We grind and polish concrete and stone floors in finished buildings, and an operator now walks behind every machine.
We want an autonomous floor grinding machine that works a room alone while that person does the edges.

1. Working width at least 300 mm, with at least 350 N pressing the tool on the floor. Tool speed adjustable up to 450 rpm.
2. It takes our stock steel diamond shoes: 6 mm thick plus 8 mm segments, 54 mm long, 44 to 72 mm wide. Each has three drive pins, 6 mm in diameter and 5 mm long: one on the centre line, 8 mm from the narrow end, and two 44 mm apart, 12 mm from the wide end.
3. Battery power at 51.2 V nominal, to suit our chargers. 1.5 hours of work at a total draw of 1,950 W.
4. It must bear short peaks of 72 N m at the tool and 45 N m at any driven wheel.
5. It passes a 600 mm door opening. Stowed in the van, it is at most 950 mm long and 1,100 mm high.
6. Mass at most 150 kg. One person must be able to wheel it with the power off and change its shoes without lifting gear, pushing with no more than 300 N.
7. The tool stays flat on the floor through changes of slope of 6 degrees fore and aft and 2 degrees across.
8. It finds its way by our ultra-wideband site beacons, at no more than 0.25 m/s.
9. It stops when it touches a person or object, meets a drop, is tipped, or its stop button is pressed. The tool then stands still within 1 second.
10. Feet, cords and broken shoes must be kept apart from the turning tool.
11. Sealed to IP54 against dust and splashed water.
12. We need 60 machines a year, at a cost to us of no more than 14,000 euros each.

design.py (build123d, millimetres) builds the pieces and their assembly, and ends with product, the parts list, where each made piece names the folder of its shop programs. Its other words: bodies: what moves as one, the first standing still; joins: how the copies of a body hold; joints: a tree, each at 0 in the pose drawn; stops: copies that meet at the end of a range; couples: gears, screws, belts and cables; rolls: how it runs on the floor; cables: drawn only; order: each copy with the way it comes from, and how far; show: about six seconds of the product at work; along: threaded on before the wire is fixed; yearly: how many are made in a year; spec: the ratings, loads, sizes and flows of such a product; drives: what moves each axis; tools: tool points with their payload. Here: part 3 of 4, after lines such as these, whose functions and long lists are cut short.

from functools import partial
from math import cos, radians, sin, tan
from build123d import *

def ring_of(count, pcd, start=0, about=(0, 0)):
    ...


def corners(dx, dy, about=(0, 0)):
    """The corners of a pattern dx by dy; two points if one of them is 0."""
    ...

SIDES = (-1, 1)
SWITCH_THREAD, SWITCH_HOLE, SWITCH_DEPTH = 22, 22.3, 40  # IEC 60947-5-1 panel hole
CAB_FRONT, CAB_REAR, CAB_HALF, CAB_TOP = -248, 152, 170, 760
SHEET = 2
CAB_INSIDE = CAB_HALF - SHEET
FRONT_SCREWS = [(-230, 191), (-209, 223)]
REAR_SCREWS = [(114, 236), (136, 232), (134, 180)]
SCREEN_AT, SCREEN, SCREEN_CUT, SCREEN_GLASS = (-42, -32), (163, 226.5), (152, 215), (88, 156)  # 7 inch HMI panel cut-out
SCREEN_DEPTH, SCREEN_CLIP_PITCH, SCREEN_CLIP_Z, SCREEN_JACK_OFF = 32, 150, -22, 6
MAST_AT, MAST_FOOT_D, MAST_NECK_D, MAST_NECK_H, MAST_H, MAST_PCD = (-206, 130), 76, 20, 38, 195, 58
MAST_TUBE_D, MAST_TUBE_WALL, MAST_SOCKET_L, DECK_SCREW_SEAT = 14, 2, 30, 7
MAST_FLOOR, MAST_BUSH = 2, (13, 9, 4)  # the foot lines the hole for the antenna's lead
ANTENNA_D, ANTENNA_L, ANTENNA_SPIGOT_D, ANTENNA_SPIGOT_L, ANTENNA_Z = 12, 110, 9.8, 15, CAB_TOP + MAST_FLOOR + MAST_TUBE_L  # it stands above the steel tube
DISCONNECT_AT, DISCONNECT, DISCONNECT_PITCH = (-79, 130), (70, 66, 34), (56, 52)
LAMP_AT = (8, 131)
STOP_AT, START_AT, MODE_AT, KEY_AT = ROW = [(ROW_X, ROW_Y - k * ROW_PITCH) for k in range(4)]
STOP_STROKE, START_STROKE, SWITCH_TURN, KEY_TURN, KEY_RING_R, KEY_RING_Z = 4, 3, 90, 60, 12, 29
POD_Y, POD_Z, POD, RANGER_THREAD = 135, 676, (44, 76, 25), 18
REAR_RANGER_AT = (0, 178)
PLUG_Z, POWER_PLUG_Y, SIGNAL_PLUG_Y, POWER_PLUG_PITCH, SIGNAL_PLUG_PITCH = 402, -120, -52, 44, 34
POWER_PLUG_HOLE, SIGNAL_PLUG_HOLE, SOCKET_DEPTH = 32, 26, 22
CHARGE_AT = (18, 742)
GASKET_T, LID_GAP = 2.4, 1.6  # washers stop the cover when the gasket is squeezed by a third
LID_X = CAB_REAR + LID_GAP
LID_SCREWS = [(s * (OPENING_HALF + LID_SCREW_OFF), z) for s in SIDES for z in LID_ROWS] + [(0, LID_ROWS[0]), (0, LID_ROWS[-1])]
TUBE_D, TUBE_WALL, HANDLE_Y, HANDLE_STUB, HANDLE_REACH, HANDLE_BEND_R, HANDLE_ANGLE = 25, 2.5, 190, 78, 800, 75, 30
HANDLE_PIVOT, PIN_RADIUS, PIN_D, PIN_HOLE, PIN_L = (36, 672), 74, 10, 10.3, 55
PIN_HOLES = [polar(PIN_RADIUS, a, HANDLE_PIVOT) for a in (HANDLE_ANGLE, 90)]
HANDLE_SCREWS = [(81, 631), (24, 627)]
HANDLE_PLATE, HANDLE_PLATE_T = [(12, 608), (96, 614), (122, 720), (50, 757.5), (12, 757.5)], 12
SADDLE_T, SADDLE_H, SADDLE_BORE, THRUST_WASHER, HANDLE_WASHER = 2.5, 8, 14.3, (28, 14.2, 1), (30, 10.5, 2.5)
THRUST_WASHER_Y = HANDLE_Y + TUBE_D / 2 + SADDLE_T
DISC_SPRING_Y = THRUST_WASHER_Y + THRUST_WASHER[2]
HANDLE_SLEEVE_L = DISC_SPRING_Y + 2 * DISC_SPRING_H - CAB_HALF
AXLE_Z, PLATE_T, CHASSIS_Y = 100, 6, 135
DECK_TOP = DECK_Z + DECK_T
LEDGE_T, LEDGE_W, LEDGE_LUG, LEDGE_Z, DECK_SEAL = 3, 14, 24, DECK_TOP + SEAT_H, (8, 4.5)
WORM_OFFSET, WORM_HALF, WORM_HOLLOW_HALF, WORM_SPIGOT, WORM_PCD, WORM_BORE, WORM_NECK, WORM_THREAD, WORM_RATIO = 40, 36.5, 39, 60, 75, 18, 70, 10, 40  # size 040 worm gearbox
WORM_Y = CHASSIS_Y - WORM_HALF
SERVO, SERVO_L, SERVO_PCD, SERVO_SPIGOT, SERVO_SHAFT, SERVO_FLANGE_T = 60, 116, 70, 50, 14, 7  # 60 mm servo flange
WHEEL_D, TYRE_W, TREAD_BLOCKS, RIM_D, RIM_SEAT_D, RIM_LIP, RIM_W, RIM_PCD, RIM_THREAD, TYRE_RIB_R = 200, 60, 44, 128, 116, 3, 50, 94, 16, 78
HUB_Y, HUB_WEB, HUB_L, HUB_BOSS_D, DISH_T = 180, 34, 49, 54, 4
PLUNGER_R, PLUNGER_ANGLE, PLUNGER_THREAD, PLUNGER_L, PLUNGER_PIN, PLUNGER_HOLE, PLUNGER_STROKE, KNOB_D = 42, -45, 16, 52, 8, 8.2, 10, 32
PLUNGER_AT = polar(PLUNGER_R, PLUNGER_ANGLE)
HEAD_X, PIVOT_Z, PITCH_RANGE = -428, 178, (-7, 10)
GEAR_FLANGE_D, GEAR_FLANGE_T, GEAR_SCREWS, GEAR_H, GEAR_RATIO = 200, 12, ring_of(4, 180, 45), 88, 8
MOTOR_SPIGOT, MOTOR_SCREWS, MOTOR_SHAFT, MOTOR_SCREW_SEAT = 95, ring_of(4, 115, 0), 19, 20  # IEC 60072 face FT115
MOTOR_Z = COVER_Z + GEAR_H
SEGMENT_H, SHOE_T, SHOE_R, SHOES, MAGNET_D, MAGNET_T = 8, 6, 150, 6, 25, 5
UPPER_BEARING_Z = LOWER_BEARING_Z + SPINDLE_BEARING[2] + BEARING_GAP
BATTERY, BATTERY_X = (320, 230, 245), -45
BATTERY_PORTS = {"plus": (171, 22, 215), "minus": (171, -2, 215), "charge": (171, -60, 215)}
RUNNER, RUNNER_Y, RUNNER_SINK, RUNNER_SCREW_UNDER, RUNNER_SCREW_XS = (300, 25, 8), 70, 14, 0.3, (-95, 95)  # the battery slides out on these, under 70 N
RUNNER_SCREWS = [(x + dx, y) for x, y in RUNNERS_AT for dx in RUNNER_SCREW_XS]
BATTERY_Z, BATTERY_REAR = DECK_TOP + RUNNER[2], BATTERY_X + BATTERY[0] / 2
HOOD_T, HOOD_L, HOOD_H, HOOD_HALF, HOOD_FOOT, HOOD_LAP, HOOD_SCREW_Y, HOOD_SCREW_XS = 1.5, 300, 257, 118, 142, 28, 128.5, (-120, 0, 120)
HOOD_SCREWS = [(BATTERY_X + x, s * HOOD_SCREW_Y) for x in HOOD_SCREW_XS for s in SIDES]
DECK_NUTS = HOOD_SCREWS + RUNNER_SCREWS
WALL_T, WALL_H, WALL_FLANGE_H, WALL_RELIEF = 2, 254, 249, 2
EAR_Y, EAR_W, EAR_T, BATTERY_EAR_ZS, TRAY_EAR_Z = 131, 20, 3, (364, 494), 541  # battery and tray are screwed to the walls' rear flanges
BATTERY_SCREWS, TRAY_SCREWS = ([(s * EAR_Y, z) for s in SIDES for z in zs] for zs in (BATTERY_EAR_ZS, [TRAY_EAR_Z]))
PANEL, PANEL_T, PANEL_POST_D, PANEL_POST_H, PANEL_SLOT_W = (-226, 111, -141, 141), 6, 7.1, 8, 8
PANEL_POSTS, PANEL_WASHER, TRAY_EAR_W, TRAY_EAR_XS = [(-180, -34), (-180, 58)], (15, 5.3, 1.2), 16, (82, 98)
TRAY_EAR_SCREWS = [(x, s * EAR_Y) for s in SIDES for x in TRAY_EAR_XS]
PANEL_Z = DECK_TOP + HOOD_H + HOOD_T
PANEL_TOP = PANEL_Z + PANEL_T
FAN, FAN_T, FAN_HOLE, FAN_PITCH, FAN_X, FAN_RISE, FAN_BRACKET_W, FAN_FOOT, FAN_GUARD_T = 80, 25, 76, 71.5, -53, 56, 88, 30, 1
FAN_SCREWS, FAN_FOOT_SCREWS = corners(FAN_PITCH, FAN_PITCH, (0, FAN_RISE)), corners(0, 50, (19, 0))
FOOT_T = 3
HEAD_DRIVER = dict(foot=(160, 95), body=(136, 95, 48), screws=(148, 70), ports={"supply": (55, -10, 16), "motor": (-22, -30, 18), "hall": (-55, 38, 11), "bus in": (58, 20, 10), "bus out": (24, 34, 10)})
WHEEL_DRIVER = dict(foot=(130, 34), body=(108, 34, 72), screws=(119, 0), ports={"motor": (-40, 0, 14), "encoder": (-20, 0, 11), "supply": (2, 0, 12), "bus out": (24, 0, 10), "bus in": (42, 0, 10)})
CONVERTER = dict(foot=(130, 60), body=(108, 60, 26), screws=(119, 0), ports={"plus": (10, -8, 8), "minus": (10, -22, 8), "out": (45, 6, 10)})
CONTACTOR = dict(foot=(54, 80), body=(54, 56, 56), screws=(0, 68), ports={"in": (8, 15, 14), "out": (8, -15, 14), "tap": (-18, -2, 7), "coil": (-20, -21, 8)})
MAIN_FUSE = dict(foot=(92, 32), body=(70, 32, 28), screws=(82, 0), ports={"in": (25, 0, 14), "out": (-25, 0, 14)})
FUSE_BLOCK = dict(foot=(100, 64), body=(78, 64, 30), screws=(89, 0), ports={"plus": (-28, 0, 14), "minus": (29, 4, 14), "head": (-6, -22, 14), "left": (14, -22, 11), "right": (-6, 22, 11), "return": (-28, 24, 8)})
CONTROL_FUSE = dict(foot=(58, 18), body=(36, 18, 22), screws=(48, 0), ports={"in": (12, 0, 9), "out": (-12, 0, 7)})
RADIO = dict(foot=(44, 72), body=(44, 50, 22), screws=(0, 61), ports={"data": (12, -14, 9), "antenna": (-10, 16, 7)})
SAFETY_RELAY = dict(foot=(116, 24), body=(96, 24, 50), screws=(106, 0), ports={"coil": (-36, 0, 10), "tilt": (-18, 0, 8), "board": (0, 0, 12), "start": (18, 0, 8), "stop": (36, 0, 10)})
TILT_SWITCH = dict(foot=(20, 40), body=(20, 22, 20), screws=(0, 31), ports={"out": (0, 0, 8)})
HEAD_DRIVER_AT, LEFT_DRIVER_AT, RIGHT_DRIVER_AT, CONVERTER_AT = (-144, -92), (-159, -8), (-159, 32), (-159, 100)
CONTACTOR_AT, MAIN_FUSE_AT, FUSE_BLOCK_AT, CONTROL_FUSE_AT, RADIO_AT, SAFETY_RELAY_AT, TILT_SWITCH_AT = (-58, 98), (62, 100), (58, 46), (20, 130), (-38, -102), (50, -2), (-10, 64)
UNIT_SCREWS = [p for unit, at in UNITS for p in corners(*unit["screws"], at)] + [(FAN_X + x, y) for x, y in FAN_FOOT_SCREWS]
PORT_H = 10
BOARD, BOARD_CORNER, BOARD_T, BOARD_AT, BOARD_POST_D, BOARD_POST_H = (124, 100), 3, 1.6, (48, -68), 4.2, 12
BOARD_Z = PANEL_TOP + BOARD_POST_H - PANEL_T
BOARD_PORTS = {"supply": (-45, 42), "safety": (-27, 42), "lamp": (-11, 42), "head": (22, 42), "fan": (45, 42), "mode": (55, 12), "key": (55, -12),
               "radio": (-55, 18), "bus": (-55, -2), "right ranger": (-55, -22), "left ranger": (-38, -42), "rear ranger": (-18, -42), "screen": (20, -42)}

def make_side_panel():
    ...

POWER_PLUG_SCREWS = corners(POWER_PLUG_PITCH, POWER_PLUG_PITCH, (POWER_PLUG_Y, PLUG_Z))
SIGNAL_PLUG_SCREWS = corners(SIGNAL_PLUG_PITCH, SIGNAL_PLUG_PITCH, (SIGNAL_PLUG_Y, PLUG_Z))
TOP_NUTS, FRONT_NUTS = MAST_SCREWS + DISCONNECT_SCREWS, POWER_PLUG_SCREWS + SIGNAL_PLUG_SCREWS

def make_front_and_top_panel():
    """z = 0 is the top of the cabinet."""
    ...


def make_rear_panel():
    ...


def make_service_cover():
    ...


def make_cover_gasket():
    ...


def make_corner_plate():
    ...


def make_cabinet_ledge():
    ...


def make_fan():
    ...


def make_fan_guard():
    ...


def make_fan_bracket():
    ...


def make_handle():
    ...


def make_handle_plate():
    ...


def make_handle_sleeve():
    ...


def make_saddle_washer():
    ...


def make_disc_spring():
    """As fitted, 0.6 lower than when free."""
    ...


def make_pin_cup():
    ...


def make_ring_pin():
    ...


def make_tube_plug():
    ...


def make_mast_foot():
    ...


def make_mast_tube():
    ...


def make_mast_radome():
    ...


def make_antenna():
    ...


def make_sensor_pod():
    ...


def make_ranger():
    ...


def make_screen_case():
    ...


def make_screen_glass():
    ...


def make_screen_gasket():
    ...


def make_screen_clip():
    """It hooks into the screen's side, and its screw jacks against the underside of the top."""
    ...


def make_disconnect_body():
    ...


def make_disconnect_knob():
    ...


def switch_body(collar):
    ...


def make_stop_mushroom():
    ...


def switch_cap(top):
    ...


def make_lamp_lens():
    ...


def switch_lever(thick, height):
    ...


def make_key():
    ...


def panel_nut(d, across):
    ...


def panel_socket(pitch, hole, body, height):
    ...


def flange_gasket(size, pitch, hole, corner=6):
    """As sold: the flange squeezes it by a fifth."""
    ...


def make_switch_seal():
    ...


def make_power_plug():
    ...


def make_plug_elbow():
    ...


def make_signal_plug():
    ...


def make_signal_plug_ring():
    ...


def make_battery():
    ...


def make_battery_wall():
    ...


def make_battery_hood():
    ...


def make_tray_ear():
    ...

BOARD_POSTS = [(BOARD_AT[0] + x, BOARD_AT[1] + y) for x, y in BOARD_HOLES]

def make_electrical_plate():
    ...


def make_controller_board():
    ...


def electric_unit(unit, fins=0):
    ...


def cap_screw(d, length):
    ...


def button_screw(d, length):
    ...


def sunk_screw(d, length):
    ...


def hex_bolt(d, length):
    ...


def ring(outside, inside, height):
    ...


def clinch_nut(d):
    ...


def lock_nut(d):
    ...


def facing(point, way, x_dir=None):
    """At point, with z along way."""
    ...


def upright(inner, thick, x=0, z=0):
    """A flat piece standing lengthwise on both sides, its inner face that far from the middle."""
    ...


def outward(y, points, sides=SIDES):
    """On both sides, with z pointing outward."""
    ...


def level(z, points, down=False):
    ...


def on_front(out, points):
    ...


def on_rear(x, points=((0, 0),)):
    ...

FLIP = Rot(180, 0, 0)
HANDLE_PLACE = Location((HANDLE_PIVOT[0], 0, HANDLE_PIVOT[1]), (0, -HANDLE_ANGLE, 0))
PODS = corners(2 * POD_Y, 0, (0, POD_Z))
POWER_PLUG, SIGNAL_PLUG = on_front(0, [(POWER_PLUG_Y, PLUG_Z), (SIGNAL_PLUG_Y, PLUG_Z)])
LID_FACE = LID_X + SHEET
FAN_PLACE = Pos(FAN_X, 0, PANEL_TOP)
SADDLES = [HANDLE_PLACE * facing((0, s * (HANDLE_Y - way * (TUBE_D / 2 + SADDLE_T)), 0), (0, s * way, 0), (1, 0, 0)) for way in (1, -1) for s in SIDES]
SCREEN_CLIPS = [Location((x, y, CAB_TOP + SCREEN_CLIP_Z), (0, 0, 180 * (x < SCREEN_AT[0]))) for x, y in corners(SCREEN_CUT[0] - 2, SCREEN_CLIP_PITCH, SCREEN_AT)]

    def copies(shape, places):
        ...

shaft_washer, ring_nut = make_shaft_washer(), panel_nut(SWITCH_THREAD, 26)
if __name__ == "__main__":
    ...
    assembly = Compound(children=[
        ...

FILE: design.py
        *copies(sunk_screw(6, 16), level(BATTERY_Z - RUNNER_SCREW_UNDER, RUNNER_SCREWS)),  # Runner screw
        Pos(BATTERY_X, 0, BATTERY_Z) * make_battery(),  # Battery-1
        *copies(button_screw(6, 12), on_rear(BATTERY_REAR + EAR_T, BATTERY_SCREWS)),  # Battery screw
        Location((BATTERY_X, 0, DECK_TOP), (0, 0, 90)) * make_battery_hood(),  # Battery hood-1
        *copies(make_battery_wall(), [Location((BATTERY_X, 0, DECK_TOP), (0, 0, 90 * s)) for s in SIDES]),  # Battery wall
        *copies(clinch_nut(6), [place * FLIP for place in on_rear(BATTERY_REAR - WALL_T, sorted(BATTERY_SCREWS + TRAY_SCREWS))]),  # Wall nut
        *copies(button_screw(6, 10), level(DECK_TOP + WALL_T, HOOD_SCREWS)),  # Hood screw
        *copies(ring(PANEL_POST_D, 5, PANEL_POST_H), level(DECK_TOP + HOOD_H, PANEL_POSTS)),  # Plate standoff
        Pos(0, 0, PANEL_Z) * make_electrical_plate(),  # Electrical plate-1
        *copies(ring(*PANEL_WASHER), level(DECK_TOP + HOOD_H + PANEL_POST_H, PANEL_POSTS)),  # Plate washer
        *copies(cap_screw(5, 8), level(DECK_TOP + HOOD_H + PANEL_POST_H + PANEL_WASHER[2], PANEL_POSTS)),  # Plate screw
        *copies(make_tray_ear(), level(PANEL_Z, corners(0, 2 * EAR_Y, (BATTERY_REAR, 0)))),  # Tray ear
        *copies(cap_screw(4, 8), level(PANEL_Z - EAR_T, TRAY_EAR_SCREWS, down=True)),  # Tray ear screw
        *copies(button_screw(6, 12), on_rear(BATTERY_REAR + EAR_T, TRAY_SCREWS)),  # Tray screw
        Pos(*HEAD_DRIVER_AT, PANEL_TOP) * electric_unit(HEAD_DRIVER, fins=5),  # Head driver-1
        *copies(electric_unit(WHEEL_DRIVER, fins=8), level(PANEL_TOP, [LEFT_DRIVER_AT, RIGHT_DRIVER_AT])),  # Wheel driver
        Pos(*CONVERTER_AT, PANEL_TOP) * electric_unit(CONVERTER),  # Converter-1
        Pos(*CONTACTOR_AT, PANEL_TOP) * electric_unit(CONTACTOR),  # Contactor-1
        Pos(*MAIN_FUSE_AT, PANEL_TOP) * electric_unit(MAIN_FUSE),  # Main fuse-1
        Pos(*FUSE_BLOCK_AT, PANEL_TOP) * electric_unit(FUSE_BLOCK),  # Fuse block-1
        Pos(*CONTROL_FUSE_AT, PANEL_TOP) * electric_unit(CONTROL_FUSE),  # Control fuse-1
        Pos(*RADIO_AT, PANEL_TOP) * electric_unit(RADIO),  # Radio-1
        Pos(*SAFETY_RELAY_AT, PANEL_TOP) * electric_unit(SAFETY_RELAY),  # Safety relay-1
        Pos(*TILT_SWITCH_AT, PANEL_TOP) * electric_unit(TILT_SWITCH),  # Tilt switch-1
        FAN_PLACE * make_fan_bracket(),  # Fan bracket-1
        FAN_PLACE * on_rear(0, [(0, FAN_RISE)])[0] * FLIP * make_fan(),  # Fan-1
        *copies(make_fan_guard(), [FAN_PLACE * on_rear(x, [(0, FAN_RISE)])[0] for x in (FOOT_T, -FAN_T - FAN_GUARD_T)]),  # Fan guard
        *copies(button_screw(4, 40), [FAN_PLACE * place for place in on_rear(FOOT_T + FAN_GUARD_T, FAN_SCREWS)]),  # Fan screw
        *copies(lock_nut(4), [FAN_PLACE * place * FLIP for place in on_rear(-FAN_T - FAN_GUARD_T, FAN_SCREWS)]),  # Fan nut
        *copies(cap_screw(4, 8), level(PANEL_TOP + FOOT_T, UNIT_SCREWS)),  # Unit screw
        *copies(ring(BOARD_POST_D, 3, BOARD_POST_H), level(PANEL_Z, BOARD_POSTS)),  # Board standoff
        Pos(*BOARD_AT, BOARD_Z) * make_controller_board(),  # Controller board-1
        *copies(cap_screw(3, 6), level(BOARD_Z + BOARD_T, BOARD_POSTS)),  # Board screw

        *copies(make_side_panel(), upright(CAB_INSIDE, SHEET)),  # Side panel
        Pos(0, 0, CAB_TOP) * make_front_and_top_panel(),  # Front and top panel-1
        *copies(make_rear_panel(), on_rear(CAB_REAR - SHEET)),  # Rear panel
        Pos(0, 0, LEDGE_Z) * make_cabinet_ledge(),  # Cabinet ledge-1
        *copies(clinch_nut(4), level(CAB_TOP - SHEET, TOP_NUTS, down=True) + on_rear(CAB_FRONT + SHEET, FRONT_NUTS)),  # Panel nut
        *copies(clinch_nut(4), [place * FLIP for place in on_rear(CAB_REAR - SHEET, LID_SCREWS)]),  # Rear panel nut

        *copies(make_corner_plate(), upright(CAB_HALF, SHEET)),  # Corner plate
        *copies(button_screw(6, 10), outward(CAB_HALF, FRONT_SCREWS)),  # Cabinet screw
        *copies(button_screw(6, 12), outward(CAB_HALF + SHEET, REAR_SCREWS)),  # Corner screw
        Pos(*SCREEN_AT, CAB_TOP) * make_screen_case(),  # Touch screen case-1
        Pos(*SCREEN_AT, CAB_TOP + 3) * make_screen_glass(),  # Touch screen glass-1
        Pos(*SCREEN_AT, CAB_TOP) * make_screen_gasket(),  # Screen gasket-1
        *copies(make_screen_clip(), SCREEN_CLIPS),  # Screen clip
        *copies(cap_screw(4, 25), [place * Pos(SCREEN_JACK_OFF, 0, -SCREEN_CLIP_Z - SHEET - 25) * FLIP for place in SCREEN_CLIPS]),  # Screen screw
        Pos(*MAST_AT, CAB_TOP) * make_mast_foot(),  # Mast foot-1
        Pos(*MAST_AT, CAB_TOP + MAST_FLOOR) * make_mast_tube(),  # Mast tube-1
        Pos(*MAST_AT, CAB_TOP + MAST_NECK_H) * make_mast_radome(),  # Mast radome-1
        Pos(*MAST_AT, ANTENNA_Z) * make_antenna(),  # Antenna-1
        *copies(cap_screw(4, 12), level(CAB_TOP + DECK_SCREW_SEAT, TOP_NUTS)),  # Deck screw
        Pos(*DISCONNECT_AT, CAB_TOP) * flange_gasket(DISCONNECT[:2], DISCONNECT_PITCH, 50),  # Disconnect gasket-1
        Pos(*DISCONNECT_AT, CAB_TOP) * make_disconnect_body(),  # Disconnect body-1
        Pos(*DISCONNECT_AT, CAB_TOP + DISCONNECT[2]) * make_disconnect_knob(),  # Disconnect knob-1
        Pos(*STOP_AT, CAB_TOP) * switch_body(12),  # Stop button body-1
        Pos(*STOP_AT, CAB_TOP) * make_stop_mushroom(),  # Stop button mushroom-1
        Pos(*START_AT, CAB_TOP) * switch_body(12),  # Start button body-1
        Pos(*START_AT, CAB_TOP) * switch_cap(20),  # Start button cap-1
        Pos(*MODE_AT, CAB_TOP) * switch_body(12),  # Mode switch body-1
        Pos(*MODE_AT, CAB_TOP) * switch_lever(6, 14),  # Mode switch lever-1
        Pos(*KEY_AT, CAB_TOP) * switch_body(12),  # Key switch body-1
        Location((*KEY_AT, CAB_TOP), (0, 0, KEY_TURN)) * make_key(),  # Key switch key-1
        Pos(*LAMP_AT, CAB_TOP) * switch_body(3),  # Lamp body-1
        Pos(*LAMP_AT, CAB_TOP) * make_lamp_lens(),  # Lamp lens-1
        *copies(make_switch_seal(), level(CAB_TOP, ROW + [LAMP_AT]) + on_rear(CAB_REAR, [CHARGE_AT])),  # Switch seal
        *copies(ring_nut, level(CAB_TOP - SHEET, ROW + [LAMP_AT], down=True)),  # Switch nut
        *copies(make_sensor_pod(), on_front(0, PODS)),  # Sensor pod
        *copies(make_ranger(), on_front(POD[2] - 1, PODS) + on_rear(CAB_REAR, [REAR_RANGER_AT])),  # Ultrasonic ranger
        *copies(panel_nut(RANGER_THREAD, 24), on_rear(CAB_FRONT + SHEET, PODS) + on_rear(CAB_REAR - SHEET - 4, [REAR_RANGER_AT])),  # Ranger nut
        POWER_PLUG * panel_socket(POWER_PLUG_PITCH, POWER_PLUG_HOLE, 36, 24),  # Power socket-1
        POWER_PLUG * flange_gasket([POWER_PLUG_PITCH + 10] * 2, [POWER_PLUG_PITCH] * 2, POWER_PLUG_HOLE, 4),  # Power socket gasket-1
        POWER_PLUG * make_power_plug(),  # Power plug-1
        POWER_PLUG * make_plug_elbow(),  # Power plug elbow-1
        SIGNAL_PLUG * panel_socket(SIGNAL_PLUG_PITCH, SIGNAL_PLUG_HOLE, 26, 30),  # Signal socket-1
        SIGNAL_PLUG * flange_gasket([SIGNAL_PLUG_PITCH + 10] * 2, [SIGNAL_PLUG_PITCH] * 2, SIGNAL_PLUG_HOLE, 4),  # Signal socket gasket-1
        SIGNAL_PLUG * make_signal_plug_ring(),  # Signal plug ring-1
        SIGNAL_PLUG * make_signal_plug(),  # Signal plug-1
        *copies(cap_screw(4, 8), on_front(3, POWER_PLUG_SCREWS + SIGNAL_PLUG_SCREWS)),  # Socket screw
        *copies(switch_body(3), on_rear(CAB_REAR, [CHARGE_AT])),  # Charge socket
        on_rear(CAB_REAR - SHEET, [CHARGE_AT])[0] * FLIP * ring_nut,  # Charge socket nut-1

        *copies(make_service_cover(), on_rear(LID_X)),  # Service cover
        *copies(make_cover_gasket(), on_rear(LID_X - GASKET_T)),  # Cover gasket
        *copies(ring(12, 6.4, LID_GAP), on_rear(CAB_REAR, LID_SCREWS)),  # Cover washer
        *copies(button_screw(4, 8), on_rear(LID_FACE, LID_SCREWS)),  # Service cover screw

        HANDLE_PLACE * make_handle(),  # Handle-1
        *copies(make_tube_plug(), [HANDLE_PLACE * facing((-HANDLE_STUB, s * HANDLE_Y, 0), (-1, 0, 0)) for s in SIDES]),  # Tube plug
        *copies(make_handle_plate(), upright(CAB_INSIDE - HANDLE_PLATE_T, HANDLE_PLATE_T)),  # Handle plate
        *copies(button_screw(6, 12), outward(CAB_HALF, HANDLE_SCREWS)),  # Handle plate screw
        *copies(make_pin_cup(), [place * FLIP for place in outward(CAB_INSIDE - HANDLE_PLATE_T, PIN_HOLES)]),  # Pin cup
        *copies(make_handle_sleeve(), outward(CAB_HALF, [HANDLE_PIVOT])),  # Handle sleeve
        *copies(make_saddle_washer(), SADDLES),  # Saddle washer
        *copies(ring(*THRUST_WASHER), outward(THRUST_WASHER_Y, [HANDLE_PIVOT])),  # Thrust washer
        *copies(make_disc_spring(), outward(DISC_SPRING_Y, [HANDLE_PIVOT]) + [place * FLIP for place in outward(CAB_HALF + HANDLE_SLEEVE_L, [HANDLE_PIVOT])]),  # Disc spring
        *copies(ring(*HANDLE_WASHER), outward(CAB_HALF + HANDLE_SLEEVE_L, [HANDLE_PIVOT])),  # Handle washer
        *copies(hex_bolt(10, 55), outward(CAB_HALF + HANDLE_SLEEVE_L + HANDLE_WASHER[2], [HANDLE_PIVOT])),  # Handle bolt
        *copies(make_ring_pin(), [facing((PIN_HOLES[0][0], s * (HANDLE_Y + TUBE_D / 2), PIN_HOLES[0][1]), (0, s, 0), (-s, 0, 0)) for s in SIDES]),  # Ring pin
    ])


# Pieces
BLACK, ZINC, WHITE = "#1c1e1e paint", "zinc steel", "#f0f0e8 plastic"
S235, DC01, GALVANISED, C45, TURNING, ALU = "mild steel S235", "steel DC01", "galvanised steel DX51D", "steel C45", "free-cutting steel 11SMnPb30", "aluminium 6061-T6"
ALLOY, SHEET_ALU, ACETAL = "alloy steel 42CrMo4", "aluminium 5052-H32", "acetal (POM)"
MADE = {
    "Chassis plate": (S235, BLACK), "Cross tube": (S235, BLACK), "Front mount": (S235, BLACK), "Rear mount": (S235, BLACK), "Chassis deck": (S235, BLACK), "Tie bar": (TURNING, "blackened steel"),
    "Mount stub": (S235, BLACK), "Cabinet pin": (TURNING, ZINC), "Plunger spacer": (TURNING, ZINC),
    "Wheel shaft": (ALLOY, "blackened steel"), "Drive flange": (C45, "blackened steel"), "Wheel hub": (ALU, BLACK), "Rim dish": (ALU, BLACK),
    "Hub spacer": (TURNING, "blackened steel"), "Wheel cap": (TURNING, ZINC), "Shaft washer": (TURNING, ZINC),
    "Arm": (S235, BLACK), "Arm pad": (S235, BLACK), "Pivot bush": ("phosphor bronze", "bronze"), "Pivot bracket": (S235, BLACK),
    "Head plate": (S235, ZINC), "Head cover": (SHEET_ALU, "#cfcdbf paint"), "Skirt": ("rubber EPDM", "#9c9a8e rubber"), "Tool guard": (SHEET_ALU, "aluminium"), "Dust skirt": ("rubber EPDM", "#9c9a8e rubber"),
    "Spindle sleeve": (C45, ZINC), "Spindle": (C45, "blackened steel"), "Spindle spacer": (TURNING, "blackened steel"), "Drive hub": (C45, ZINC),
    "Coupler disc": ("rubber NR", "black rubber"), "Coupler sleeve": (TURNING, ZINC), "Coupler post": (TURNING, ZINC), "Tool plate": (ALU, "aluminium"),
    "Battery hood": (GALVANISED, ZINC), "Battery wall": (GALVANISED, ZINC), "Battery runner": (ACETAL, WHITE), "Tray ear": (GALVANISED, ZINC), "Fan bracket": (GALVANISED, ZINC),
    "Electrical plate": (SHEET_ALU, "aluminium"), "Controller board": ("FR4", "green plastic"),
    "Side panel": (DC01, BLACK), "Front and top panel": (DC01, BLACK), "Rear panel": (DC01, BLACK), "Cabinet ledge": (DC01, BLACK),
    "Corner plate": (DC01, BLACK), "Service cover": (DC01, BLACK), "Cover gasket": ("foam", "black foam"),
    "Mast foot": ("PA12", WHITE), "Mast tube": ("stainless steel 304", "stainless steel"), "Mast radome": ("PA12", WHITE), "Sensor pod": ("PA12", WHITE),
    "Handle": ("structural steel S355", BLACK), "Handle plate": (S235, ZINC), "Handle sleeve": (TURNING, ZINC), "Saddle washer": ("PA12", "black plastic"),
}
STANDARD = {
    "ISO4762 M3x6": ["Board screw"], "ISO4762 M4x8": ["Unit screw", "Socket screw", "Tray ear screw"], "ISO4762 M4x10": ["Sensor screw"], "ISO4762 M4x25": ["Screen screw"], "ISO4762 M4x12": ["Deck screw"],
    "ISO4762 M5x8": ["Plate screw"], "ISO4762 M5x14": ["Wheel motor screw"], "ISO4762 M6x14": ["Worm gearbox screw"], "ISO4762 M6x16": ["Rim screw", "Sleeve screw"], "ISO4762 M6x20": ["Grab handle screw"],
    "ISO4762 M8x20": ["Tie bar screw"], "ISO4762 M8x25": ["Mount screw", "Bracket screw", "Head gearbox screw", "Coupler screw"], "ISO4762 M8x80": ["Head motor screw"],
    "ISO7380 M4x10": ["Cover screw"], "ISO7380 M4x40": ["Fan screw"], "ISO7380 M6x8": ["Guard screw"],
    "ISO7380 M6x10": ["Hood screw", "Cabinet screw"], "ISO7380 M6x12": ["Battery screw", "Tray screw", "Corner screw", "Handle plate screw"], "ISO7380 M8x20": ["Shaft screw", "Wheel cap screw"],
    "ISO10511 M4": ["Fan nut"], "ISO7380 M4x8": ["Service cover screw"], "CLINCH M4": ["Panel nut", "Rear panel nut"], "CLINCH M6": ["Deck nut", "Wall nut"],
    "ISO10642 M5x12": ["Magnet screw"], "ISO10642 M6x16": ["Runner screw"], "ISO4017 M10x16": ["Arm bolt"], "ISO4017 M10x55": ["Handle bolt"], "ISO7089 M6": ["Cover washer"],
    "STANDOFF M5x8": ["Plate standoff"], "STANDOFF M3x12": ["Board standoff"], "ISO2338 6x20": ["Bracket dowel"],
}
BLACK_SCREWS = ("Cover screw", "Grab handle screw", "Service cover screw", "Head motor screw")


def thread(d, pitch, z0, z1, at=((0, 0),), male=False):
    return [{"male": male, "d": d, "pitch": pitch, "from": [x, y, z0], "to": [x, y, z1]} for x, y in at]


def unit(bought, **parts):
    """The parts of one bought unit: name=(material, finish, grams, threads)."""
    return {name.replace("_", " "): {"bought": bought, "material": p[0], "finish": p[1], "grams": p[2], **({"threads": p[3]} if p[3:] else {})} for name, p in parts.items()}


BARREL = thread(SWITCH_THREAD, 1, 0, -26, male=True)
NUT = ("brass", "nickel", 7, thread(SWITCH_THREAD, 1, 0, 4))
WORM_THREADS = thread(5, 0.8, WORM_NECK, WORM_NECK - 8, ring_of(4, SERVO_PCD, 45, (WORM_OFFSET, 0))) + [
    {"male": False, "d": 6, "pitch": 1, "from": [x, s * WORM_HALF, z], "to": [x, s * (WORM_HALF - WORM_THREAD), z]} for s in SIDES for x, z in ring_of(4, WORM_PCD, 45)]
BOUGHT = {
    **unit("worm gearbox size 040, 40:1, 18 mm hollow shaft, clamp input for a 60 mm servo", Worm_gearbox_case=("aluminium", "aluminium", 1450, WORM_THREADS), Worm=("steel", "steel", 250), Worm_wheel=("steel", "steel", 600)),
    **unit("servo motor 48 V 200 W 3000 rpm 0.64 N m, 60 mm flange, with 24 V spring brake and 2500-line encoder", Wheel_motor_stator=("aluminium", "black paint", 1100), Wheel_motor_rotor=("steel", "steel", 300)),
    **unit("planetary gearbox 8:1, 90 N m, 25 mm hollow output, IEC 80 clamp input", Head_gearbox_case=("aluminium", BLACK, 4200), Planet_carrier=("steel", "steel", 900), Sun_gear=("steel", "steel", 200)),
    **unit("brushless motor 48 V 1500 W 3000 rpm 4.8 N m, constant power to 4000 rpm, IEC 80 with FT115 face, fan cooled, with Hall sensors and thermistor",
           Head_motor_stator=("aluminium", "#16181a paint", 6500, thread(8, 1.25, 0, 16, MOTOR_SCREWS)), Head_motor_rotor=("steel", "steel", 2660), Head_motor_fan=("PP", "black plastic", 40)),
    **unit("ball bearing 6004-2RS 20 x 42 x 12", Hub_bearing_inner_ring=("steel", "steel", 25), Hub_bearing_outer_ring=("steel", "steel", 44)),
    **unit("ball bearing 6206-2RS C3 30 x 62 x 16", Spindle_bearing_inner_ring=("steel", "steel", 70), Spindle_bearing_outer_ring=("steel", "steel", 130)),
    **unit("radial lip seal 40 x 62 x 7 NBR", Spindle_seal=("rubber NBR", "black rubber", 16)),
    **unit("parallel key DIN 6885 A 6 x 6 x 40", Gearbox_key=("steel", "steel", 11)),
    **unit("parallel key DIN 6885 A 6 x 6 x 18", Flange_key=("steel", "steel", 5)),
    **unit("parallel key DIN 6885 A 8 x 7 x 20", Spindle_key=("steel", "steel", 8)),
    **unit("solid rubber tyre 200 x 60, block tread", Tyre=("rubber NR", "#242626 rubber", 1150)),
    **unit("indexing plunger M16 x 1.5, long body, 8 mm hardened pin, with spring and rest position",
           Freewheel_plunger_body=("stainless steel", "stainless steel", 40, thread(PLUNGER_THREAD, 1.5, 0, -PLUNGER_L, male=True)), Freewheel_plunger_pin=("stainless steel", "stainless steel", 80)),
    **unit("shoulder screw ISO 7379 16 x 25, M12", Pivot_screw=("steel", ZINC, 90, thread(12, 1.75, 0, -18, male=True))),
    **unit("polyurethane buffer sleeve 16 x 8 x 9", Pitch_buffer=("TPU", "black plastic", 2)),
    **unit("bridge handle, 120 mm centres", Grab_handle=("PA6-GF30", "black plastic", 45)),
    **unit("countersunk pot magnet 25 x 5", Shoe_magnet=("steel", "nickel", 17)),
    **unit("diamond grinding shoe, two 24 mm segments, three unequally spaced drive pins", Diamond_shoe=("steel", "dark grey paint", 210)),
    **unit("lithium iron phosphate battery 51.2 V 60 Ah, with protection board, thermistor, keyed power plug, fused charge port, mounting ears and handle", Battery=("plastic", "#27477a plastic", 28000)),
    **unit("brushless motor driver 48 V 40 A, 80 A peak, CAN, field weakening, electric braking, safe torque off", Head_driver=("aluminium", "aluminium", 900)),
    **unit("servo driver 48 V 8 A, 20 A peak, CAN, with encoder input, brake output and safe torque off", Wheel_driver=("aluminium", "dark grey paint", 330)),
    **unit("DC-DC converter 48 V to 24 V 60 W, fused", Converter=("aluminium", "aluminium", 290)),
    **unit("DC contactor 100 A, 24 V coil, with mirror contact and a precharge relay on the coil's supply", Contactor=("plastic", "black plastic", 360)),
    **unit("safety relay 24 V 2 W, two channels, floating 24 V 20 mA enable input, monitored reset, feedback loop, instant and 0.5 s delayed contacts 3 A", Safety_relay=("plastic", "#e0c020 plastic", 180)),
    **unit("tilt switch 10 degrees, two NC contacts 24 V 1 A", Tilt_switch=("plastic", "black plastic", 30)),
    **unit("safety edge of two ribbons 41 x 3, 1420 long, in series, 24 V, with 8k2 end resistor", Safety_edge=("rubber EPDM", "black rubber", 390)),
    **unit("optical floor sensor 24 V 0.5 W, IP67", Floor_sensor=("plastic", "black plastic", 25)),
    **unit("potted sensor junction 24 V, three ways, IP67, with cable gland", Sensor_junction=("plastic", "black plastic", 30)),
    **unit("worm-drive band clamp 12 wide, 370 to 390", Skirt_clamp=("stainless steel", "stainless steel", 110)),
    **unit("fuse holder with 80 A 58 V fuse", Main_fuse=("plastic", "#a02820 plastic", 110)),
    **unit("fuse block 58 V with negative bus, fuses 50 A, 15 A, 15 A", Fuse_block=("plastic", "dark grey plastic", 220)),
    **unit("fuse holder with 5 A 58 V fuse", Control_fuse=("plastic", "black plastic", 20)),
    **unit("UWB positioning and data radio 24 V 2 W", Radio=("aluminium", "aluminium", 90)),
    **unit("UWB rod antenna with a 10 mm spigot", Antenna=("plastic", "black plastic", 20)),
    **unit("7 inch touch screen 24 V 6 W, RS-485",
           Touch_screen_case=("plastic", "#4c4e54 plastic", 720),
           Touch_screen_glass=("glass", "#8fc8d2 plastic", 80)),
    **unit("battery disconnect switch 125 A 58 V", Disconnect_body=("plastic", "black plastic", 260), Disconnect_knob=("plastic", "#d0281c plastic", 30)),
    **unit("emergency stop button 22 mm, latching, two NC contacts 24 V 3 A", Stop_button_body=("brass", "chrome", 55, BARREL), Stop_button_mushroom=("plastic", "#d0202c plastic", 15)),
    **unit("push button 22 mm, green, 24 V 3 A", Start_button_body=("brass", "chrome", 50, BARREL), Start_button_cap=("plastic", "#5c9c64 plastic", 5)),
    **unit("selector switch 22 mm, manual and automatic, 24 V 3 A", Mode_switch_body=("brass", "chrome", 50, BARREL), Mode_switch_lever=("plastic", "black plastic", 5)),
    **unit("key switch 22 mm, 24 V 5 A, with key and ring", Key_switch_body=("brass", "chrome", 55, BARREL), Key_switch_key=("brass", "nickel", 16)),
    **unit("pilot lamp 22 mm, blue, 24 V 0.3 W", Lamp_body=("plastic", "black plastic", 20, BARREL), Lamp_lens=("plastic", "#3838d8 plastic", 3)),
    **unit("charge socket 22 mm, 58 V 15 A, keyed, with cap", Charge_socket=("brass", "nickel", 40, BARREL)),
    **unit("panel nut M22 x 1", Switch_nut=NUT), **unit("panel nut M22 x 1", Charge_socket_nut=NUT),
    **unit("panel nut M18 x 1", Ranger_nut=("brass", "nickel", 7, thread(RANGER_THREAD, 1, 0, 4))),
    **unit("panel seal 22 x 30 x 1", Switch_seal=("rubber NBR", "black rubber", 1)),
    **unit("self-adhesive panel gasket for the 7 inch touch screen", Screen_gasket=("rubber NBR", "black rubber", 5)),
    **unit("panel clip for the 7 inch touch screen", Screen_clip=("steel", ZINC, 8, thread(4, 0.7, 0, 8, [(SCREEN_JACK_OFF, 0)]))),
    **unit("flange gasket for the battery disconnect", Disconnect_gasket=("rubber NBR", "black rubber", 3)),
    **unit("ultrasonic range sensor M18 x 1, 24 V 0.5 W", Ultrasonic_ranger=("plastic", WHITE, 35, thread(RANGER_THREAD, 1, 0, -POD[2] - 12, male=True))),
    **unit("heavy-duty connector 3 x 70 A, keyed and latched, with elbow gland",
           Power_socket=("aluminium", "#77756c paint", 120), Power_plug=("aluminium", "#77756c paint", 140), Power_plug_elbow=("brass", "chrome", 90)),
    **unit("circular connector 7 x 5 A, keyed, IP68", Signal_socket=("plastic", "black plastic", 25), Signal_plug_ring=("plastic", "#2c3c74 plastic", 10), Signal_plug=("plastic", "black plastic", 25)),
    **unit("connector flange gasket, 44 mm centres", Power_socket_gasket=("rubber NBR", "black rubber", 2)),
    **unit("connector flange gasket, 34 mm centres", Signal_socket_gasket=("rubber NBR", "black rubber", 2)),
    **unit("fan 80 x 25, 24 V 2 W", Fan=("plastic", "black plastic", 85)),
    **unit("flat steel guard for an 80 mm fan", Fan_guard=("steel", ZINC, 28)),
    **unit("spring pin ISO 8752 8 x 30", Buffer_pin=("spring steel", "blackened steel", 7)), **unit("spring pin ISO 8752 8 x 16", Arm_dowel=("spring steel", "blackened steel", 4)),
    **unit("large washer ISO 7093 M8", Coupler_washer=("steel", ZINC, 6)), **unit("hardened heavy washer DIN 6340 M8", Mount_washer=("steel", ZINC, 11)),
    **unit("large washer ISO 7093 M5", Plate_washer=("steel", ZINC, 1.5)), **unit("large washer ISO 7093 M10", Handle_washer=("steel", ZINC, 12)),
    **unit("hardened thrust washer 14 x 28 x 1", Thrust_washer=("steel", ZINC, 4)),
    **unit("disc spring DIN 2093 28 x 14.2 x 1.25, free height 2.1", Disc_spring=("spring steel", ZINC, 4.5)),
    **unit("wedge-locking washer pair M8", Lock_washer=("steel", ZINC, 2)),
    **unit("round end cap 13 x 10", Pin_cup=("PVC", "black plastic", 2)),
    **unit("ball detent pin 10 x 55 with ring, hardened stainless", Ring_pin=("stainless steel", "stainless steel", 48)),
    **unit("ribbed tube plug 25", Tube_plug=("TPE", "black plastic", 4)),
    **unit("slit cable grommet for a 26 hole, two ways", Grommet=("rubber EPDM", "black rubber", 6)),
    **unit("self-adhesive EPDM foam tape 8 x 4.5", Deck_seal=("foam", "black foam", 8)),
}


def named(name, count=1, first=1):
    return [f"{name}-{k}" for k in range(first, first + count)]


def one(*names):
    return [f"{name}-1" for name in names]


def of_side(k, *names, each=1):
    """The copies on the left (k = 0) or the right (k = 1)."""
    return [copy for name in names for copy in named(name, each, k * each + 1)]


# Bodies, joins and joints
UP, DOWN, AHEAD, BACK = [0, 0, 1], [0, 0, -1], [-1, 0, 0], [1, 0, 0]
HANDS = list(enumerate(zip(("left", "right"), SIDES)))
bodies = {
    "frame": one("Chassis plate"),
    "head": one("Head plate", "Head cover", "Safety edge", "Skirt", "Tool guard", "Dust skirt", "Skirt clamp", "Sensor junction", "Head gearbox case", "Head motor stator", "Spindle sleeve", "Spindle seal")
    + named("Grab handle", 3) + [c for name in ("Cover screw", "Grab handle screw", "Sleeve screw", "Sensor screw") for c in named(name, 6)]
    + [c for name in ("Head gearbox screw", "Lock washer", "Head motor screw", "Bracket screw", "Bracket dowel", "Guard screw") for c in named(name, 4)]
    + [c for name in ("Spindle bearing outer ring", "Floor sensor", "Pivot bracket", "Pivot screw", "Buffer pin", "Pitch buffer") for c in named(name, 2)],
    "spindle": one("Spindle", "Spindle spacer", "Planet carrier", "Drive hub", "Coupler disc", "Tool plate") + ["Shaft washer-3", "Shaft screw-3"] + named("Spindle key", 2) + named("Spindle bearing inner ring", 2)
    + named("Coupler sleeve", 3) + named("Coupler post", 3) + [c for name in ("Coupler washer", "Coupler screw", "Shoe magnet", "Magnet screw", "Diamond shoe") for c in named(name, 6)],
    "head rotor": one("Head motor rotor", "Head motor fan", "Sun gear"),
    "handle": one("Handle") + named("Tube plug", 2) + named("Saddle washer", 4),
    "stop button": one("Stop button mushroom"), "start button": one("Start button cap"), "mode switch": one("Mode switch lever"), "key switch": one("Key switch key"), "disconnect": one("Disconnect knob"),
}
# Every screw in a tapped hole or clinch nut goes in with medium-strength thread locker, which has no join of its own here
joins = [
    *[[f"Cross tube-{t}", f"Chassis plate-{k}", "weld"] for t in (1, 2) for k in (1, 2)],  # MAG fillets
    *[[f"{name}-{k + 1}", f"Mount stub-{2 * k + t}", "weld"] for t, name in ((1, "Front mount"), (2, "Rear mount")) for k in (0, 1)],
    *[["Chassis deck-1", f"Chassis plate-{k}", "weld"] for k in (1, 2)],  # stitched
    *[[f"Side panel-{k}", other, "weld"] for k in (1, 2) for other in one("Front and top panel", "Rear panel")],  # TIG, ground flush
    ["Rear panel-1", "Front and top panel-1", "weld"],
    *[["Cabinet ledge-1", other, "weld"] for other in one("Front and top panel", "Rear panel") + named("Side panel", 2)],  # stitched, and sealed along its seam
    *[[c, "Battery hood-1", "weld"] for c in named("Battery wall", 2)],  # spot welds
    *[[c, "Battery hood-1", "press"] for c in named("Plate standoff", 2)], *[[c, "Electrical plate-1", "press"] for c in named("Board standoff", 6)],
    *[[c, "Chassis deck-1", "snap"] for c in named("Grommet", 3)],
    *[[c, f"Battery wall-{k + 1}", "press"] for k in (0, 1) for c in of_side(k, "Wall nut", each=3)],
    *[[c, "Spindle-1", "press"] for c in named("Spindle bearing inner ring", 2)],
    *[[c, "Spindle sleeve-1", "press"] for c in named("Spindle bearing outer ring", 2) + one("Spindle seal")],
    *[[f"Diamond shoe-{k}", f"Shoe magnet-{k}", "magnet"] for k in range(1, SHOES + 1)],
    ["Sun gear-1", "Head motor rotor-1", "clamp"], ["Safety edge-1", "Head cover-1", "glue"], ["Skirt-1", "Safety edge-1", "glue"], ["Cover gasket-1", "Service cover-1", "glue"],
    ["Skirt clamp-1", "Dust skirt-1", "clamp"], ["Dust skirt-1", "Tool guard-1", "press"],
    ["Deck seal-1", "Chassis deck-1", "glue"], ["Screen gasket-1", "Touch screen case-1", "glue"], *[[c, "Service cover-1", "glue"] for c in named("Cover washer", len(LID_SCREWS))],
    *[[c, "Chassis deck-1", "press"] for c in named("Deck nut", len(DECK_NUTS)) + named("Cabinet pin", 4)], *[[c, "Front and top panel-1", "press"] for c in named("Panel nut", len(TOP_NUTS + FRONT_NUTS))],
    *[[c, "Rear panel-1", "press"] for c in named("Rear panel nut", len(LID_SCREWS))],
    *[[f"Handle plate-{k + 1}", other, "glue"] for k in (0, 1) for other in of_side(k, "Side panel") + of_side(k, "Pin cup", each=2)],  # structural adhesive, which also seals the holes
    *[[c, "Front and top panel-1", "glue"] for c in named("Sensor pod", 2) + one("Mast foot")],  # bedded in sealant
    *[[c, "Mast tube-1", "glue"] for c in one("Mast foot", "Mast radome", "Antenna")],
]


HANDLE_RANGE = [-85.5, 188.5]  # unpinned, it folds down to the floor or forward onto the head, with the head level
HEAD_AXIS = [HEAD_X, 0, PIVOT_Z]
joints = [
    {"name": "head pitch", "type": "hinge", "on": "frame", "moves": "head", "at": HEAD_AXIS, "axis": [0, 1, 0], "range": list(PITCH_RANGE), "holds_by": "load"},
    {"name": "tool", "type": "hinge", "on": "head", "moves": "spindle", "at": [HEAD_X, 0, UPPER_BEARING_Z], "axis": UP},
    {"name": "head rotor", "type": "hinge", "on": "head", "moves": "head rotor", "at": [HEAD_X, 0, MOTOR_Z], "axis": UP},
    {"name": "handle", "type": "hinge", "on": "frame", "moves": "handle", "at": [HANDLE_PIVOT[0], 0, HANDLE_PIVOT[1]], "axis": [0, -1, 0], "range": HANDLE_RANGE,
     "holds_by": one("Ring pin", "Handle plate")},
    {"name": "stop button", "type": "slide", "on": "frame", "moves": "stop button", "at": [*STOP_AT, CAB_TOP + 12], "axis": DOWN, "range": [0, STOP_STROKE], "holds_by": one("Stop button mushroom", "Stop button body")},
    # The start button does not stay down: a spring inside the unit returns it
    {"name": "start button", "type": "slide", "on": "frame", "moves": "start button", "at": [*START_AT, CAB_TOP + 8], "axis": DOWN, "range": [0, START_STROKE], "holds_by": one("Start button cap", "Start button body")},
    *[{"name": name, "type": "hinge", "on": "frame", "moves": name, "at": [*at, CAB_TOP + z], "axis": UP, "range": [0, SWITCH_TURN], "holds_by": one(*parts)} for name, at, z, parts in (
        ("mode switch", MODE_AT, 8, ("Mode switch lever", "Mode switch body")), ("key switch", KEY_AT, 8, ("Key switch key", "Key switch body")), ("disconnect", DISCONNECT_AT, 28, ("Disconnect knob", "Disconnect body")))],
]
stops = [{"joint": "head pitch", "at": a, "between": one("Pitch buffer", "Arm")} for a in PITCH_RANGE]
stops += [{"joint": "handle", "at": HANDLE_RANGE[1], "between": one("Handle", "Grab handle")}]
couples = [{"follows": "head rotor", "drive": "tool", "ratio": GEAR_RATIO, "between": one("Sun gear", "Planet carrier"), "unit": True}]
# Tool: 4.8 N m x 8 x 0.95 up to 375 rpm, against 23 N m of grinding at a friction of 0.35 and 34 at 0.5; 27 N m at 500 rpm, for polishing.
# Wheels: 0.64 N m x 40 is 25.6 N m, and 18 after the worm's losses.
drives = [{"joint": "tool", "by": one("Head motor stator", "Head motor rotor"), "rated": 36, "peak": 72, "speed": 3000}]
for k, (hand, s) in HANDS:
    n, axis = k + 1, [0, -1, 0]
    bodies[f"{hand} axle"] = of_side(k, "Wheel shaft", "Worm wheel", "Gearbox key", "Flange key", "Shaft washer", "Shaft screw", "Drive flange", "Hub spacer", "Wheel cap", "Wheel cap screw") + of_side(k, "Hub bearing inner ring", each=2)
    bodies[f"{hand} hub"] = of_side(k, "Wheel hub", "Tyre", "Rim dish", "Plunger spacer", "Freewheel plunger body") + of_side(k, "Hub bearing outer ring", each=2) + of_side(k, "Rim screw", each=4)
    bodies[f"{hand} rotor"] = of_side(k, "Wheel motor rotor", "Worm")
    bodies[f"{hand} plunger"] = of_side(k, "Freewheel plunger pin")
    bodies[f"{hand} ring pin"] = of_side(k, "Ring pin")
    joins += [[f"Arm pad-{n}", f"Arm-{n}", "weld"], [f"Pivot bush-{n}", f"Arm-{n}", "press"], [f"Pivot bush-{n + 2}", f"Arm pad-{n}", "press"],
              [f"Buffer pin-{n}", f"Pivot bracket-{n}", "press"], [f"Pitch buffer-{n}", f"Buffer pin-{n}", "press"], [f"Tube plug-{n}", "Handle-1", "press"],
              [f"Tyre-{n}", f"Wheel hub-{n}", "press"], [f"Worm-{n}", f"Wheel motor rotor-{n}", "clamp"],
              *[[c, other, "press"] for c in of_side(k, "Arm dowel", each=2) for other in of_side(k, "Arm", "Chassis plate")],
              *[[c, f"Pivot bracket-{n}", "press"] for c in of_side(k, "Bracket dowel", each=2)],
              *[[c, f"Wheel hub-{n}", "press"] for c in of_side(k, "Hub bearing outer ring", each=2)]]
    joints += [
        {"name": f"{hand} wheel", "type": "hinge", "on": "frame", "moves": f"{hand} axle", "at": [0, s * WORM_Y, AXLE_Z], "axis": axis},
        {"name": f"{hand} rotor", "type": "hinge", "on": "frame", "moves": f"{hand} rotor", "at": [WORM_OFFSET, s * WORM_Y, AXLE_Z + WORM_NECK], "axis": UP},
        {"name": f"{hand} freewheel", "type": "hinge", "on": f"{hand} axle", "moves": f"{hand} hub", "at": [0, s * (HUB_Y + RIM_W / 2), AXLE_Z], "axis": axis,
         "after": {f"{hand} plunger": PLUNGER_STROKE}, "holds_by": of_side(k, "Freewheel plunger pin", "Drive flange")},
        {"name": f"{hand} plunger", "type": "slide", "on": f"{hand} hub", "moves": f"{hand} plunger", "at": [PLUNGER_AT[0], s * (HUB_Y + HUB_WEB), AXLE_Z - s * PLUNGER_AT[1]], "axis": [0, s, 0],
         "range": [0, PLUNGER_STROKE], "holds_by": of_side(k, "Freewheel plunger pin", "Freewheel plunger body")},
        {"name": f"{hand} ring pin", "type": "slide", "on": "handle", "moves": f"{hand} ring pin", "at": [PIN_HOLES[0][0], s * HANDLE_Y, PIN_HOLES[0][1]], "axis": [0, s, 0], "range": [0, PIN_L + 5], "loose": True},
    ]
    couples += [{"follows": f"{hand} rotor", "drive": f"{hand} wheel", "ratio": WORM_RATIO, "between": of_side(k, "Worm", "Worm wheel"), "unit": True}]
    drives += [{"joint": f"{hand} wheel", "by": of_side(k, "Wheel motor stator", "Wheel motor rotor"), "rated": 18, "peak": 45, "speed": 450, "brake": True}]


# Order of assembly
def put(names, way=None, travel=40):
    return {"put": names, "from": way, "travel": travel} if way else {"put": names}


def both_sides(name, each=1, travel=40, sense=1):
    return [put(of_side(k, name, each=each), [0, sense * s, 0], travel) for k, (_, s) in HANDS]


def group(name, steps, way=None, travel=40):
    """Built aside, then put in."""
    return [{"group": name, "steps": steps}] + ([put([f"@{name}"], way, travel)] if way else [])


def wheel_drive_steps(k, hand, s):
    out, inward, mine = [0, s, 0], [0, -s, 0], lambda *names, each=1: of_side(k, *names, each=each)
    bearings = list(zip(mine("Hub bearing inner ring", each=2), mine("Hub bearing outer ring", each=2)))
    return [
        *group(f"{hand} gearmotor", [
            put(mine("Worm gearbox case", "Worm", "Worm wheel")), put(mine("Wheel motor stator", "Wheel motor rotor"), UP), put(mine("Wheel motor screw", each=4), UP, 130),
            *group(f"{hand} shaft", [put(mine("Wheel shaft")), put(mine("Gearbox key"), BACK, 15)], out, 90), put(mine("Shaft washer"), inward, 10), put(mine("Shaft screw"), inward, 30)]),
        {"put": [f"@{hand} gearmotor"], "path": [[0, -s * 95, 0], [0, 0, -260]]},
        put(mine("Worm gearbox screw", each=4), out, 100), put(mine("Flange key"), BACK, 160), put(mine("Drive flange"), out, 80),
        *group(f"{hand} wheel", [
            put(mine("Wheel hub")), put(list(bearings[0]), inward, 20), put(mine("Hub spacer"), out, 45), put(list(bearings[1]), out, 20), put(mine("Tyre"), out, 60),
            put(mine("Rim dish"), out, 30), put(mine("Rim screw", each=4), out, 40), put(mine("Plunger spacer"), out, 20),
            put(mine("Freewheel plunger body", "Freewheel plunger pin"), out, 70)], out, 65),
        put(mine("Wheel cap"), out, 25), put(mine("Wheel cap screw"), out)]


def arm_steps(k, hand, s):
    return group(f"{hand} arm", [put(of_side(k, "Arm")), put(of_side(k, "Arm pad"), [0, s, 0], 10), put([f"Pivot bush-{k + 1}"], [0, -s, 0], 15), put([f"Pivot bush-{k + 3}"], [0, s, 0], 15)], [0, s, 0], 130)


def mount_steps(name, first):
    """Each mount is welded to its stub, and slid into its cross tube."""
    return [step for k, (hand, s) in HANDS for step in group(f"{hand} {name.lower()}", [put(of_side(k, name)), put([f"Mount stub-{2 * k + first}"], [0, -s, 0], 10)], [0, s, 0], 80)]


head_steps = [
    put(one("Head plate")), put(one("Head cover"), UP, 110), put(named("Cover screw", 6), UP, 15), put(one("Safety edge"), UP, 110), put(one("Skirt"), UP, 110),
    put(named("Floor sensor", 2) + one("Sensor junction"), DOWN, 70), put(named("Sensor screw", 6), DOWN, 60),
    *group("spindle unit", [
        put(one("Spindle sleeve")), *group("spindle shaft", [put(one("Spindle")), put(["Spindle bearing inner ring-2", "Spindle bearing outer ring-2"], DOWN, 75)], UP, 90), put(one("Spindle spacer"), DOWN, 60),
        put(one("Spindle bearing inner ring", "Spindle bearing outer ring"), DOWN, 50), {"put": ["Spindle key-1"], "path": [[6, 0, 0], [0, 0, -30]]},
        put(one("Spindle seal"), DOWN), put(["Spindle key-2"], BACK, 80)], DOWN, 100),
    put(named("Sleeve screw", 6), DOWN, 90),
    *group("head gearmotor", [put(one("Head gearbox case", "Planet carrier", "Sun gear")), put(one("Head motor stator", "Head motor rotor", "Head motor fan"), UP, 50), put(named("Head motor screw", 4), DOWN, 120)], UP, 50),
    put(named("Lock washer", 4), UP, 260), put(named("Head gearbox screw", 4), UP, 260),
    *[step for k, (hand, s) in HANDS for step in group(f"{hand} bracket", [
        put(of_side(k, "Pivot bracket")), put(of_side(k, "Bracket dowel", each=2), DOWN, 15), put(of_side(k, "Buffer pin"), [0, s, 0], 20), put(of_side(k, "Pitch buffer"), [0, s, 0], 15)], UP, 250)],
    put(named("Bracket screw", 4), DOWN, 100), put(one("Tool guard"), DOWN, 110), put(named("Guard screw", 4), DOWN, 110),
    put(one("Dust skirt"), DOWN, 35), put(one("Skirt clamp"), DOWN, 40),
    put(one("Drive hub"), DOWN, 35), put(["Shaft washer-3"], DOWN, 10), put(["Shaft screw-3"], DOWN, 30),
    *group("tool", [
        put(one("Tool plate")), put(named("Shoe magnet", SHOES), DOWN, 10), put(named("Magnet screw", SHOES), DOWN, 20),
        *group("coupler", [put(one("Coupler disc")), put(named("Coupler sleeve", 3) + named("Coupler post", 3), UP, 20)], UP, 10), put(named("Coupler washer", 3), UP, 10), put(named("Coupler screw", 3), UP, 30)], DOWN, 55),
    put(named("Coupler washer", 3, 4), DOWN, 20), put(named("Coupler screw", 3, 4), DOWN, 45), put(named("Diamond shoe", SHOES), DOWN, 15),
    *[step for k, (hand, s) in HANDS for step in arm_steps(k, hand, s)], *both_sides("Pivot screw", travel=130),
    put(named("Grab handle", 3), UP, 60), put(named("Grab handle screw", 6), UP, 60),
]
panel_steps = [
    put(one("Electrical plate")), put(named("Board standoff", 6), DOWN, 15), put(named("Tray ear", 2), DOWN, 10), put(named("Tray ear screw", 4), DOWN),
    *group("fan", [put(one("Fan bracket")), put(one("Fan"), AHEAD, 10), put(["Fan guard-1"], BACK, 10), put(["Fan guard-2"], AHEAD, 10), put(named("Fan screw", 4), BACK, 45), put(named("Fan nut", 4), AHEAD, 10)], UP, 20),
    put(one("Head driver", "Converter", "Contactor", "Main fuse", "Fuse block", "Control fuse", "Radio", "Safety relay", "Tilt switch") + named("Wheel driver", 2), UP, 110),
    put(named("Unit screw", len(UNIT_SCREWS)), UP, 110), put(one("Controller board"), UP, 110), put(named("Board screw", 6), UP, 110),
]
hood_steps = [
    put(one("Battery hood")), put(named("Plate standoff", 2), DOWN, 30),
    *[step for k, (hand, s) in HANDS for step in group(f"{hand} wall", [put(of_side(k, "Battery wall")), put(of_side(k, "Wall nut", each=3), AHEAD, 10)], DOWN)],
    put(named("Plate washer", 2), UP, 10), put(named("Plate screw", 2), UP, 15),
]

cabinet_steps = [
    put(one("Front and top panel")), put(named("Panel nut", len(TOP_NUTS)), DOWN, 6), put(named("Panel nut", len(FRONT_NUTS), len(TOP_NUTS) + 1), BACK, 6),
    put(one("Cabinet ledge"), BACK, 10), *group("back", [put(one("Rear panel")), put(named("Rear panel nut", len(LID_SCREWS)), AHEAD, 15)], BACK, 10), *both_sides("Side panel", travel=10),
    put(one("Disconnect gasket") + named("Switch seal", 5), UP, 10), put(["Switch seal-6"], BACK, 10),
    *group("screen", [put(one("Touch screen case", "Touch screen glass")), put(one("Screen gasket"), DOWN, 45)], UP, 50),
    *[{"put": named("Screen clip", 2, first), "path": [[4 * s, 0, 0], [0, 0, -600]]} for first, s in zip((1, 3), SIDES)], put(named("Screen screw", 4), DOWN, 600),
    *group("mast", [put(one("Mast foot")), put(one("Mast tube"), UP, 45), put(one("Antenna"), UP, 80)], UP, 20),
    put(one("Disconnect body", "Disconnect knob"), UP, 60), put(named("Deck screw", len(TOP_NUTS)), UP, 80), put(one("Mast radome"), UP, 150),
    *[put(one(*parts), UP, 240) for parts in (("Stop button body", "Stop button mushroom"), ("Start button body", "Start button cap"), ("Mode switch body", "Mode switch lever"),
                                             ("Key switch body", "Key switch key"), ("Lamp body", "Lamp lens"))],
    put(named("Switch nut", 5), DOWN, 620), put(named("Sensor pod", 2), AHEAD, 10), put(named("Ultrasonic ranger", 2), AHEAD, 60),
    {"put": named("Ranger nut", 2), "path": [[50, 0, 0], [0, 0, -540]]},
    *[step for k, (hand, s) in HANDS for step in group(f"{hand} handle plate", [put(of_side(k, "Handle plate")), put(of_side(k, "Pin cup", each=2), [0, -s, 0], 10)])],
    *[{"put": [f"@{hand} handle plate"], "path": [[0, 0, -200], [0, -s * 40, 0], [0, 0, -420]]} for k, (hand, s) in HANDS], *both_sides("Handle plate screw", 2, 15),
    put(one("Power socket gasket", "Signal socket gasket"), AHEAD, 10),
    put(one("Power socket", "Power plug", "Power plug elbow"), AHEAD), put(one("Signal socket", "Signal plug ring", "Signal plug"), AHEAD, 150), put(named("Socket screw", 8), AHEAD, 20),
    put(one("Charge socket"), BACK, 50), put(one("Charge socket nut"), AHEAD, 45),
]
cover_steps = [put(one("Service cover")), put(one("Cover gasket"), AHEAD, 10), put(named("Cover washer", len(LID_SCREWS)), AHEAD, 10)]
MOUNTS_IN = {copy: [0, -3 * s, 0] for k, (_, s) in HANDS for copy in of_side(k, "Front mount", "Rear mount") + of_side(k, "Mount stub", each=2)}
order = [
    put(["Chassis plate-1"]), put(named("Cross tube", 2), [0, 1, 0]), put(["Chassis plate-2"], [0, 1, 0]),
    *group("deck", [put(one("Chassis deck")), put(named("Deck nut", len(DECK_NUTS)), DOWN, 6), put(named("Cabinet pin", 4), UP, 10)], UP, 10),
    put(named("Grommet", 3), UP, 10), put(one("Deck seal"), UP, 20), put(one("Tie bar"), DOWN, 170), *both_sides("Tie bar screw", travel=50), *mount_steps("Rear mount", 2),
    *[step for k, (hand, s) in HANDS for step in wheel_drive_steps(k, hand, s)],
    *group("head", head_steps, AHEAD, 200), *both_sides("Arm bolt", 2, 110), *both_sides("Arm dowel", 2, 110), *mount_steps("Front mount", 1),
    put(named("Battery runner", 2), UP, 20), put(named("Runner screw", 4), UP, 30), *group("hood", hood_steps, UP, 20), put(named("Hood screw", 6), UP, 290),
    *group("cabinet", cabinet_steps), {**put(["@cabinet"], UP, 430), "aside": MOUNTS_IN}, *both_sides("Corner plate", travel=80),
    *both_sides("Cabinet screw", 2, 90), *both_sides("Corner screw", 3, 90), put(named("Mount washer", 4), DOWN, 20), put(named("Mount screw", 4), DOWN, 30),
    put(["Ultrasonic ranger-3"], BACK, 60), {"put": ["Ranger nut-3"], "path": [[-48, 0, 0], [0, 0, -140]]},
    *group("handle", [put(one("Handle")), put(named("Tube plug", 2), [-cos(radians(HANDLE_ANGLE)), 0, -sin(radians(HANDLE_ANGLE))], 20),
                      *both_sides("Saddle washer", sense=-1), *both_sides("Handle sleeve", travel=50, sense=-1)], UP, 350),
    *[put([f"{name}-{k + first}"], [0, s, 0], 60) for name, first in (("Saddle washer", 3), ("Thrust washer", 1), ("Disc spring", 1), ("Disc spring", 3), ("Handle washer", 1)) for k, (_, s) in HANDS],
    *both_sides("Handle bolt", travel=100), *both_sides("Ring pin", travel=100),
    *group("electrics", panel_steps, BACK, 400), put(named("Tray screw", 2), BACK, 60), put(one("Battery"), BACK, 400), put(named("Battery screw", 4), BACK, 60),
    *group("cover", cover_steps, BACK, 50), put(named("Service cover screw", len(LID_SCREWS)), BACK, 15),
]


# Rails
#   51.2 V, 60 Ah battery > 80 A fuse > disconnect > contactor > fuse block (16 mm2):
#       50 A fuse > head driver (2 x 6 mm2) > power socket > head motor, 35 A; its Hall sensors and thermistor come back by the signal socket
#       15 A fuse > each wheel driver (2 x 2.5 mm2) > wheel motor, 6 A, 15 A peak, and its brake; the encoder has a cable of its own
#   24 V, 2.5 A from the converter, which is fed ahead of the contactor through a 5 A fuse > controller board > key switch:
#       screen 0.25 A (RS-485), radio 0.1 A (serial), three rangers (analogue inputs), fan and lamp (outputs), mode switch (input), gyro (on the board)
#       safety edge and two floor sensors (inputs, by the junction on the head): in automatic it drives at 0.2 m/s at most, and the tool runs only then
#       safety relay 0.1 A: both its channels run through the stop button and the tilt switch; the controller's permit feeds its enable input, and can trip it but not reset it;
#           only the start button resets it, and only while the contactor's mirror contact shows the contactor open
#           instant contact (RUN) > the three drivers' enable, with the CAN pair: they brake electrically, the tool within 0.3 s
#           contacts delayed by 0.5 s (STO) > safe torque off, brakes 2 x 0.3 A (by the drivers), contactor coil 0.1 A and its precharge
#   58 V, 15 A from the charge socket > the battery's charge port
def cable(d, finish, *way):
    """A cable by the corners of its way, each rounded to 3.2 diameters. A body's name holds for the corners after it."""
    body, points = "frame", []
    for item in way:
        if isinstance(item, str):
            body = item
        else:
            points.append((body, Vector(item)))
    heads = [(b - a).normalized() for (_, a), (_, b) in zip(points, points[1:])]
    through = [(*points[0], heads[0])]
    for (body, p), a, b in zip(points[1:], heads, heads[1:]):
        back = 3.2 * d * tan(radians(a.get_angle(b)) / 2)
        through += [(body, p - a * back, a), (body, p + b * back, b)]
    through.append((*points[-1], heads[-1]))
    return {"d": d, "finish": finish, "through": [[body, [round(v, 1) for v in p], [round(v, 3) for v in head]] for body, p, head in through]}


def arch(a, b, z):
    """Upright from a to the height z, across, and upright to b."""
    return a, (*a[:2], z), (*b[:2], z), b


def port(kind, at, name):
    x, y, _ = kind["ports"][name]
    return (at[0] + x, at[1] + y, PANEL_TOP + kind["body"][2] + PORT_H)


def board(name):
    return (BOARD_AT[0] + BOARD_PORTS[name][0], BOARD_AT[1] + BOARD_PORTS[name][1], BOARD_Z + BOARD_T)


def battery(name):
    x, y, z = BATTERY_PORTS[name]
    return (BATTERY_X + x, y, BATTERY_Z + z)


def under(at):
    return (*at, CAB_TOP - SWITCH_DEPTH)


def bight(a, top, b, over, first, second):
    """A lead from the tray to the top of the cabinet, which hangs in a bight beside the tray."""
    return *arch(a, (first, INNER_LANE, 480), top), (second, INNER_LANE, 480), (second, INNER_LANE, over - 70), (*b[:2], over), b
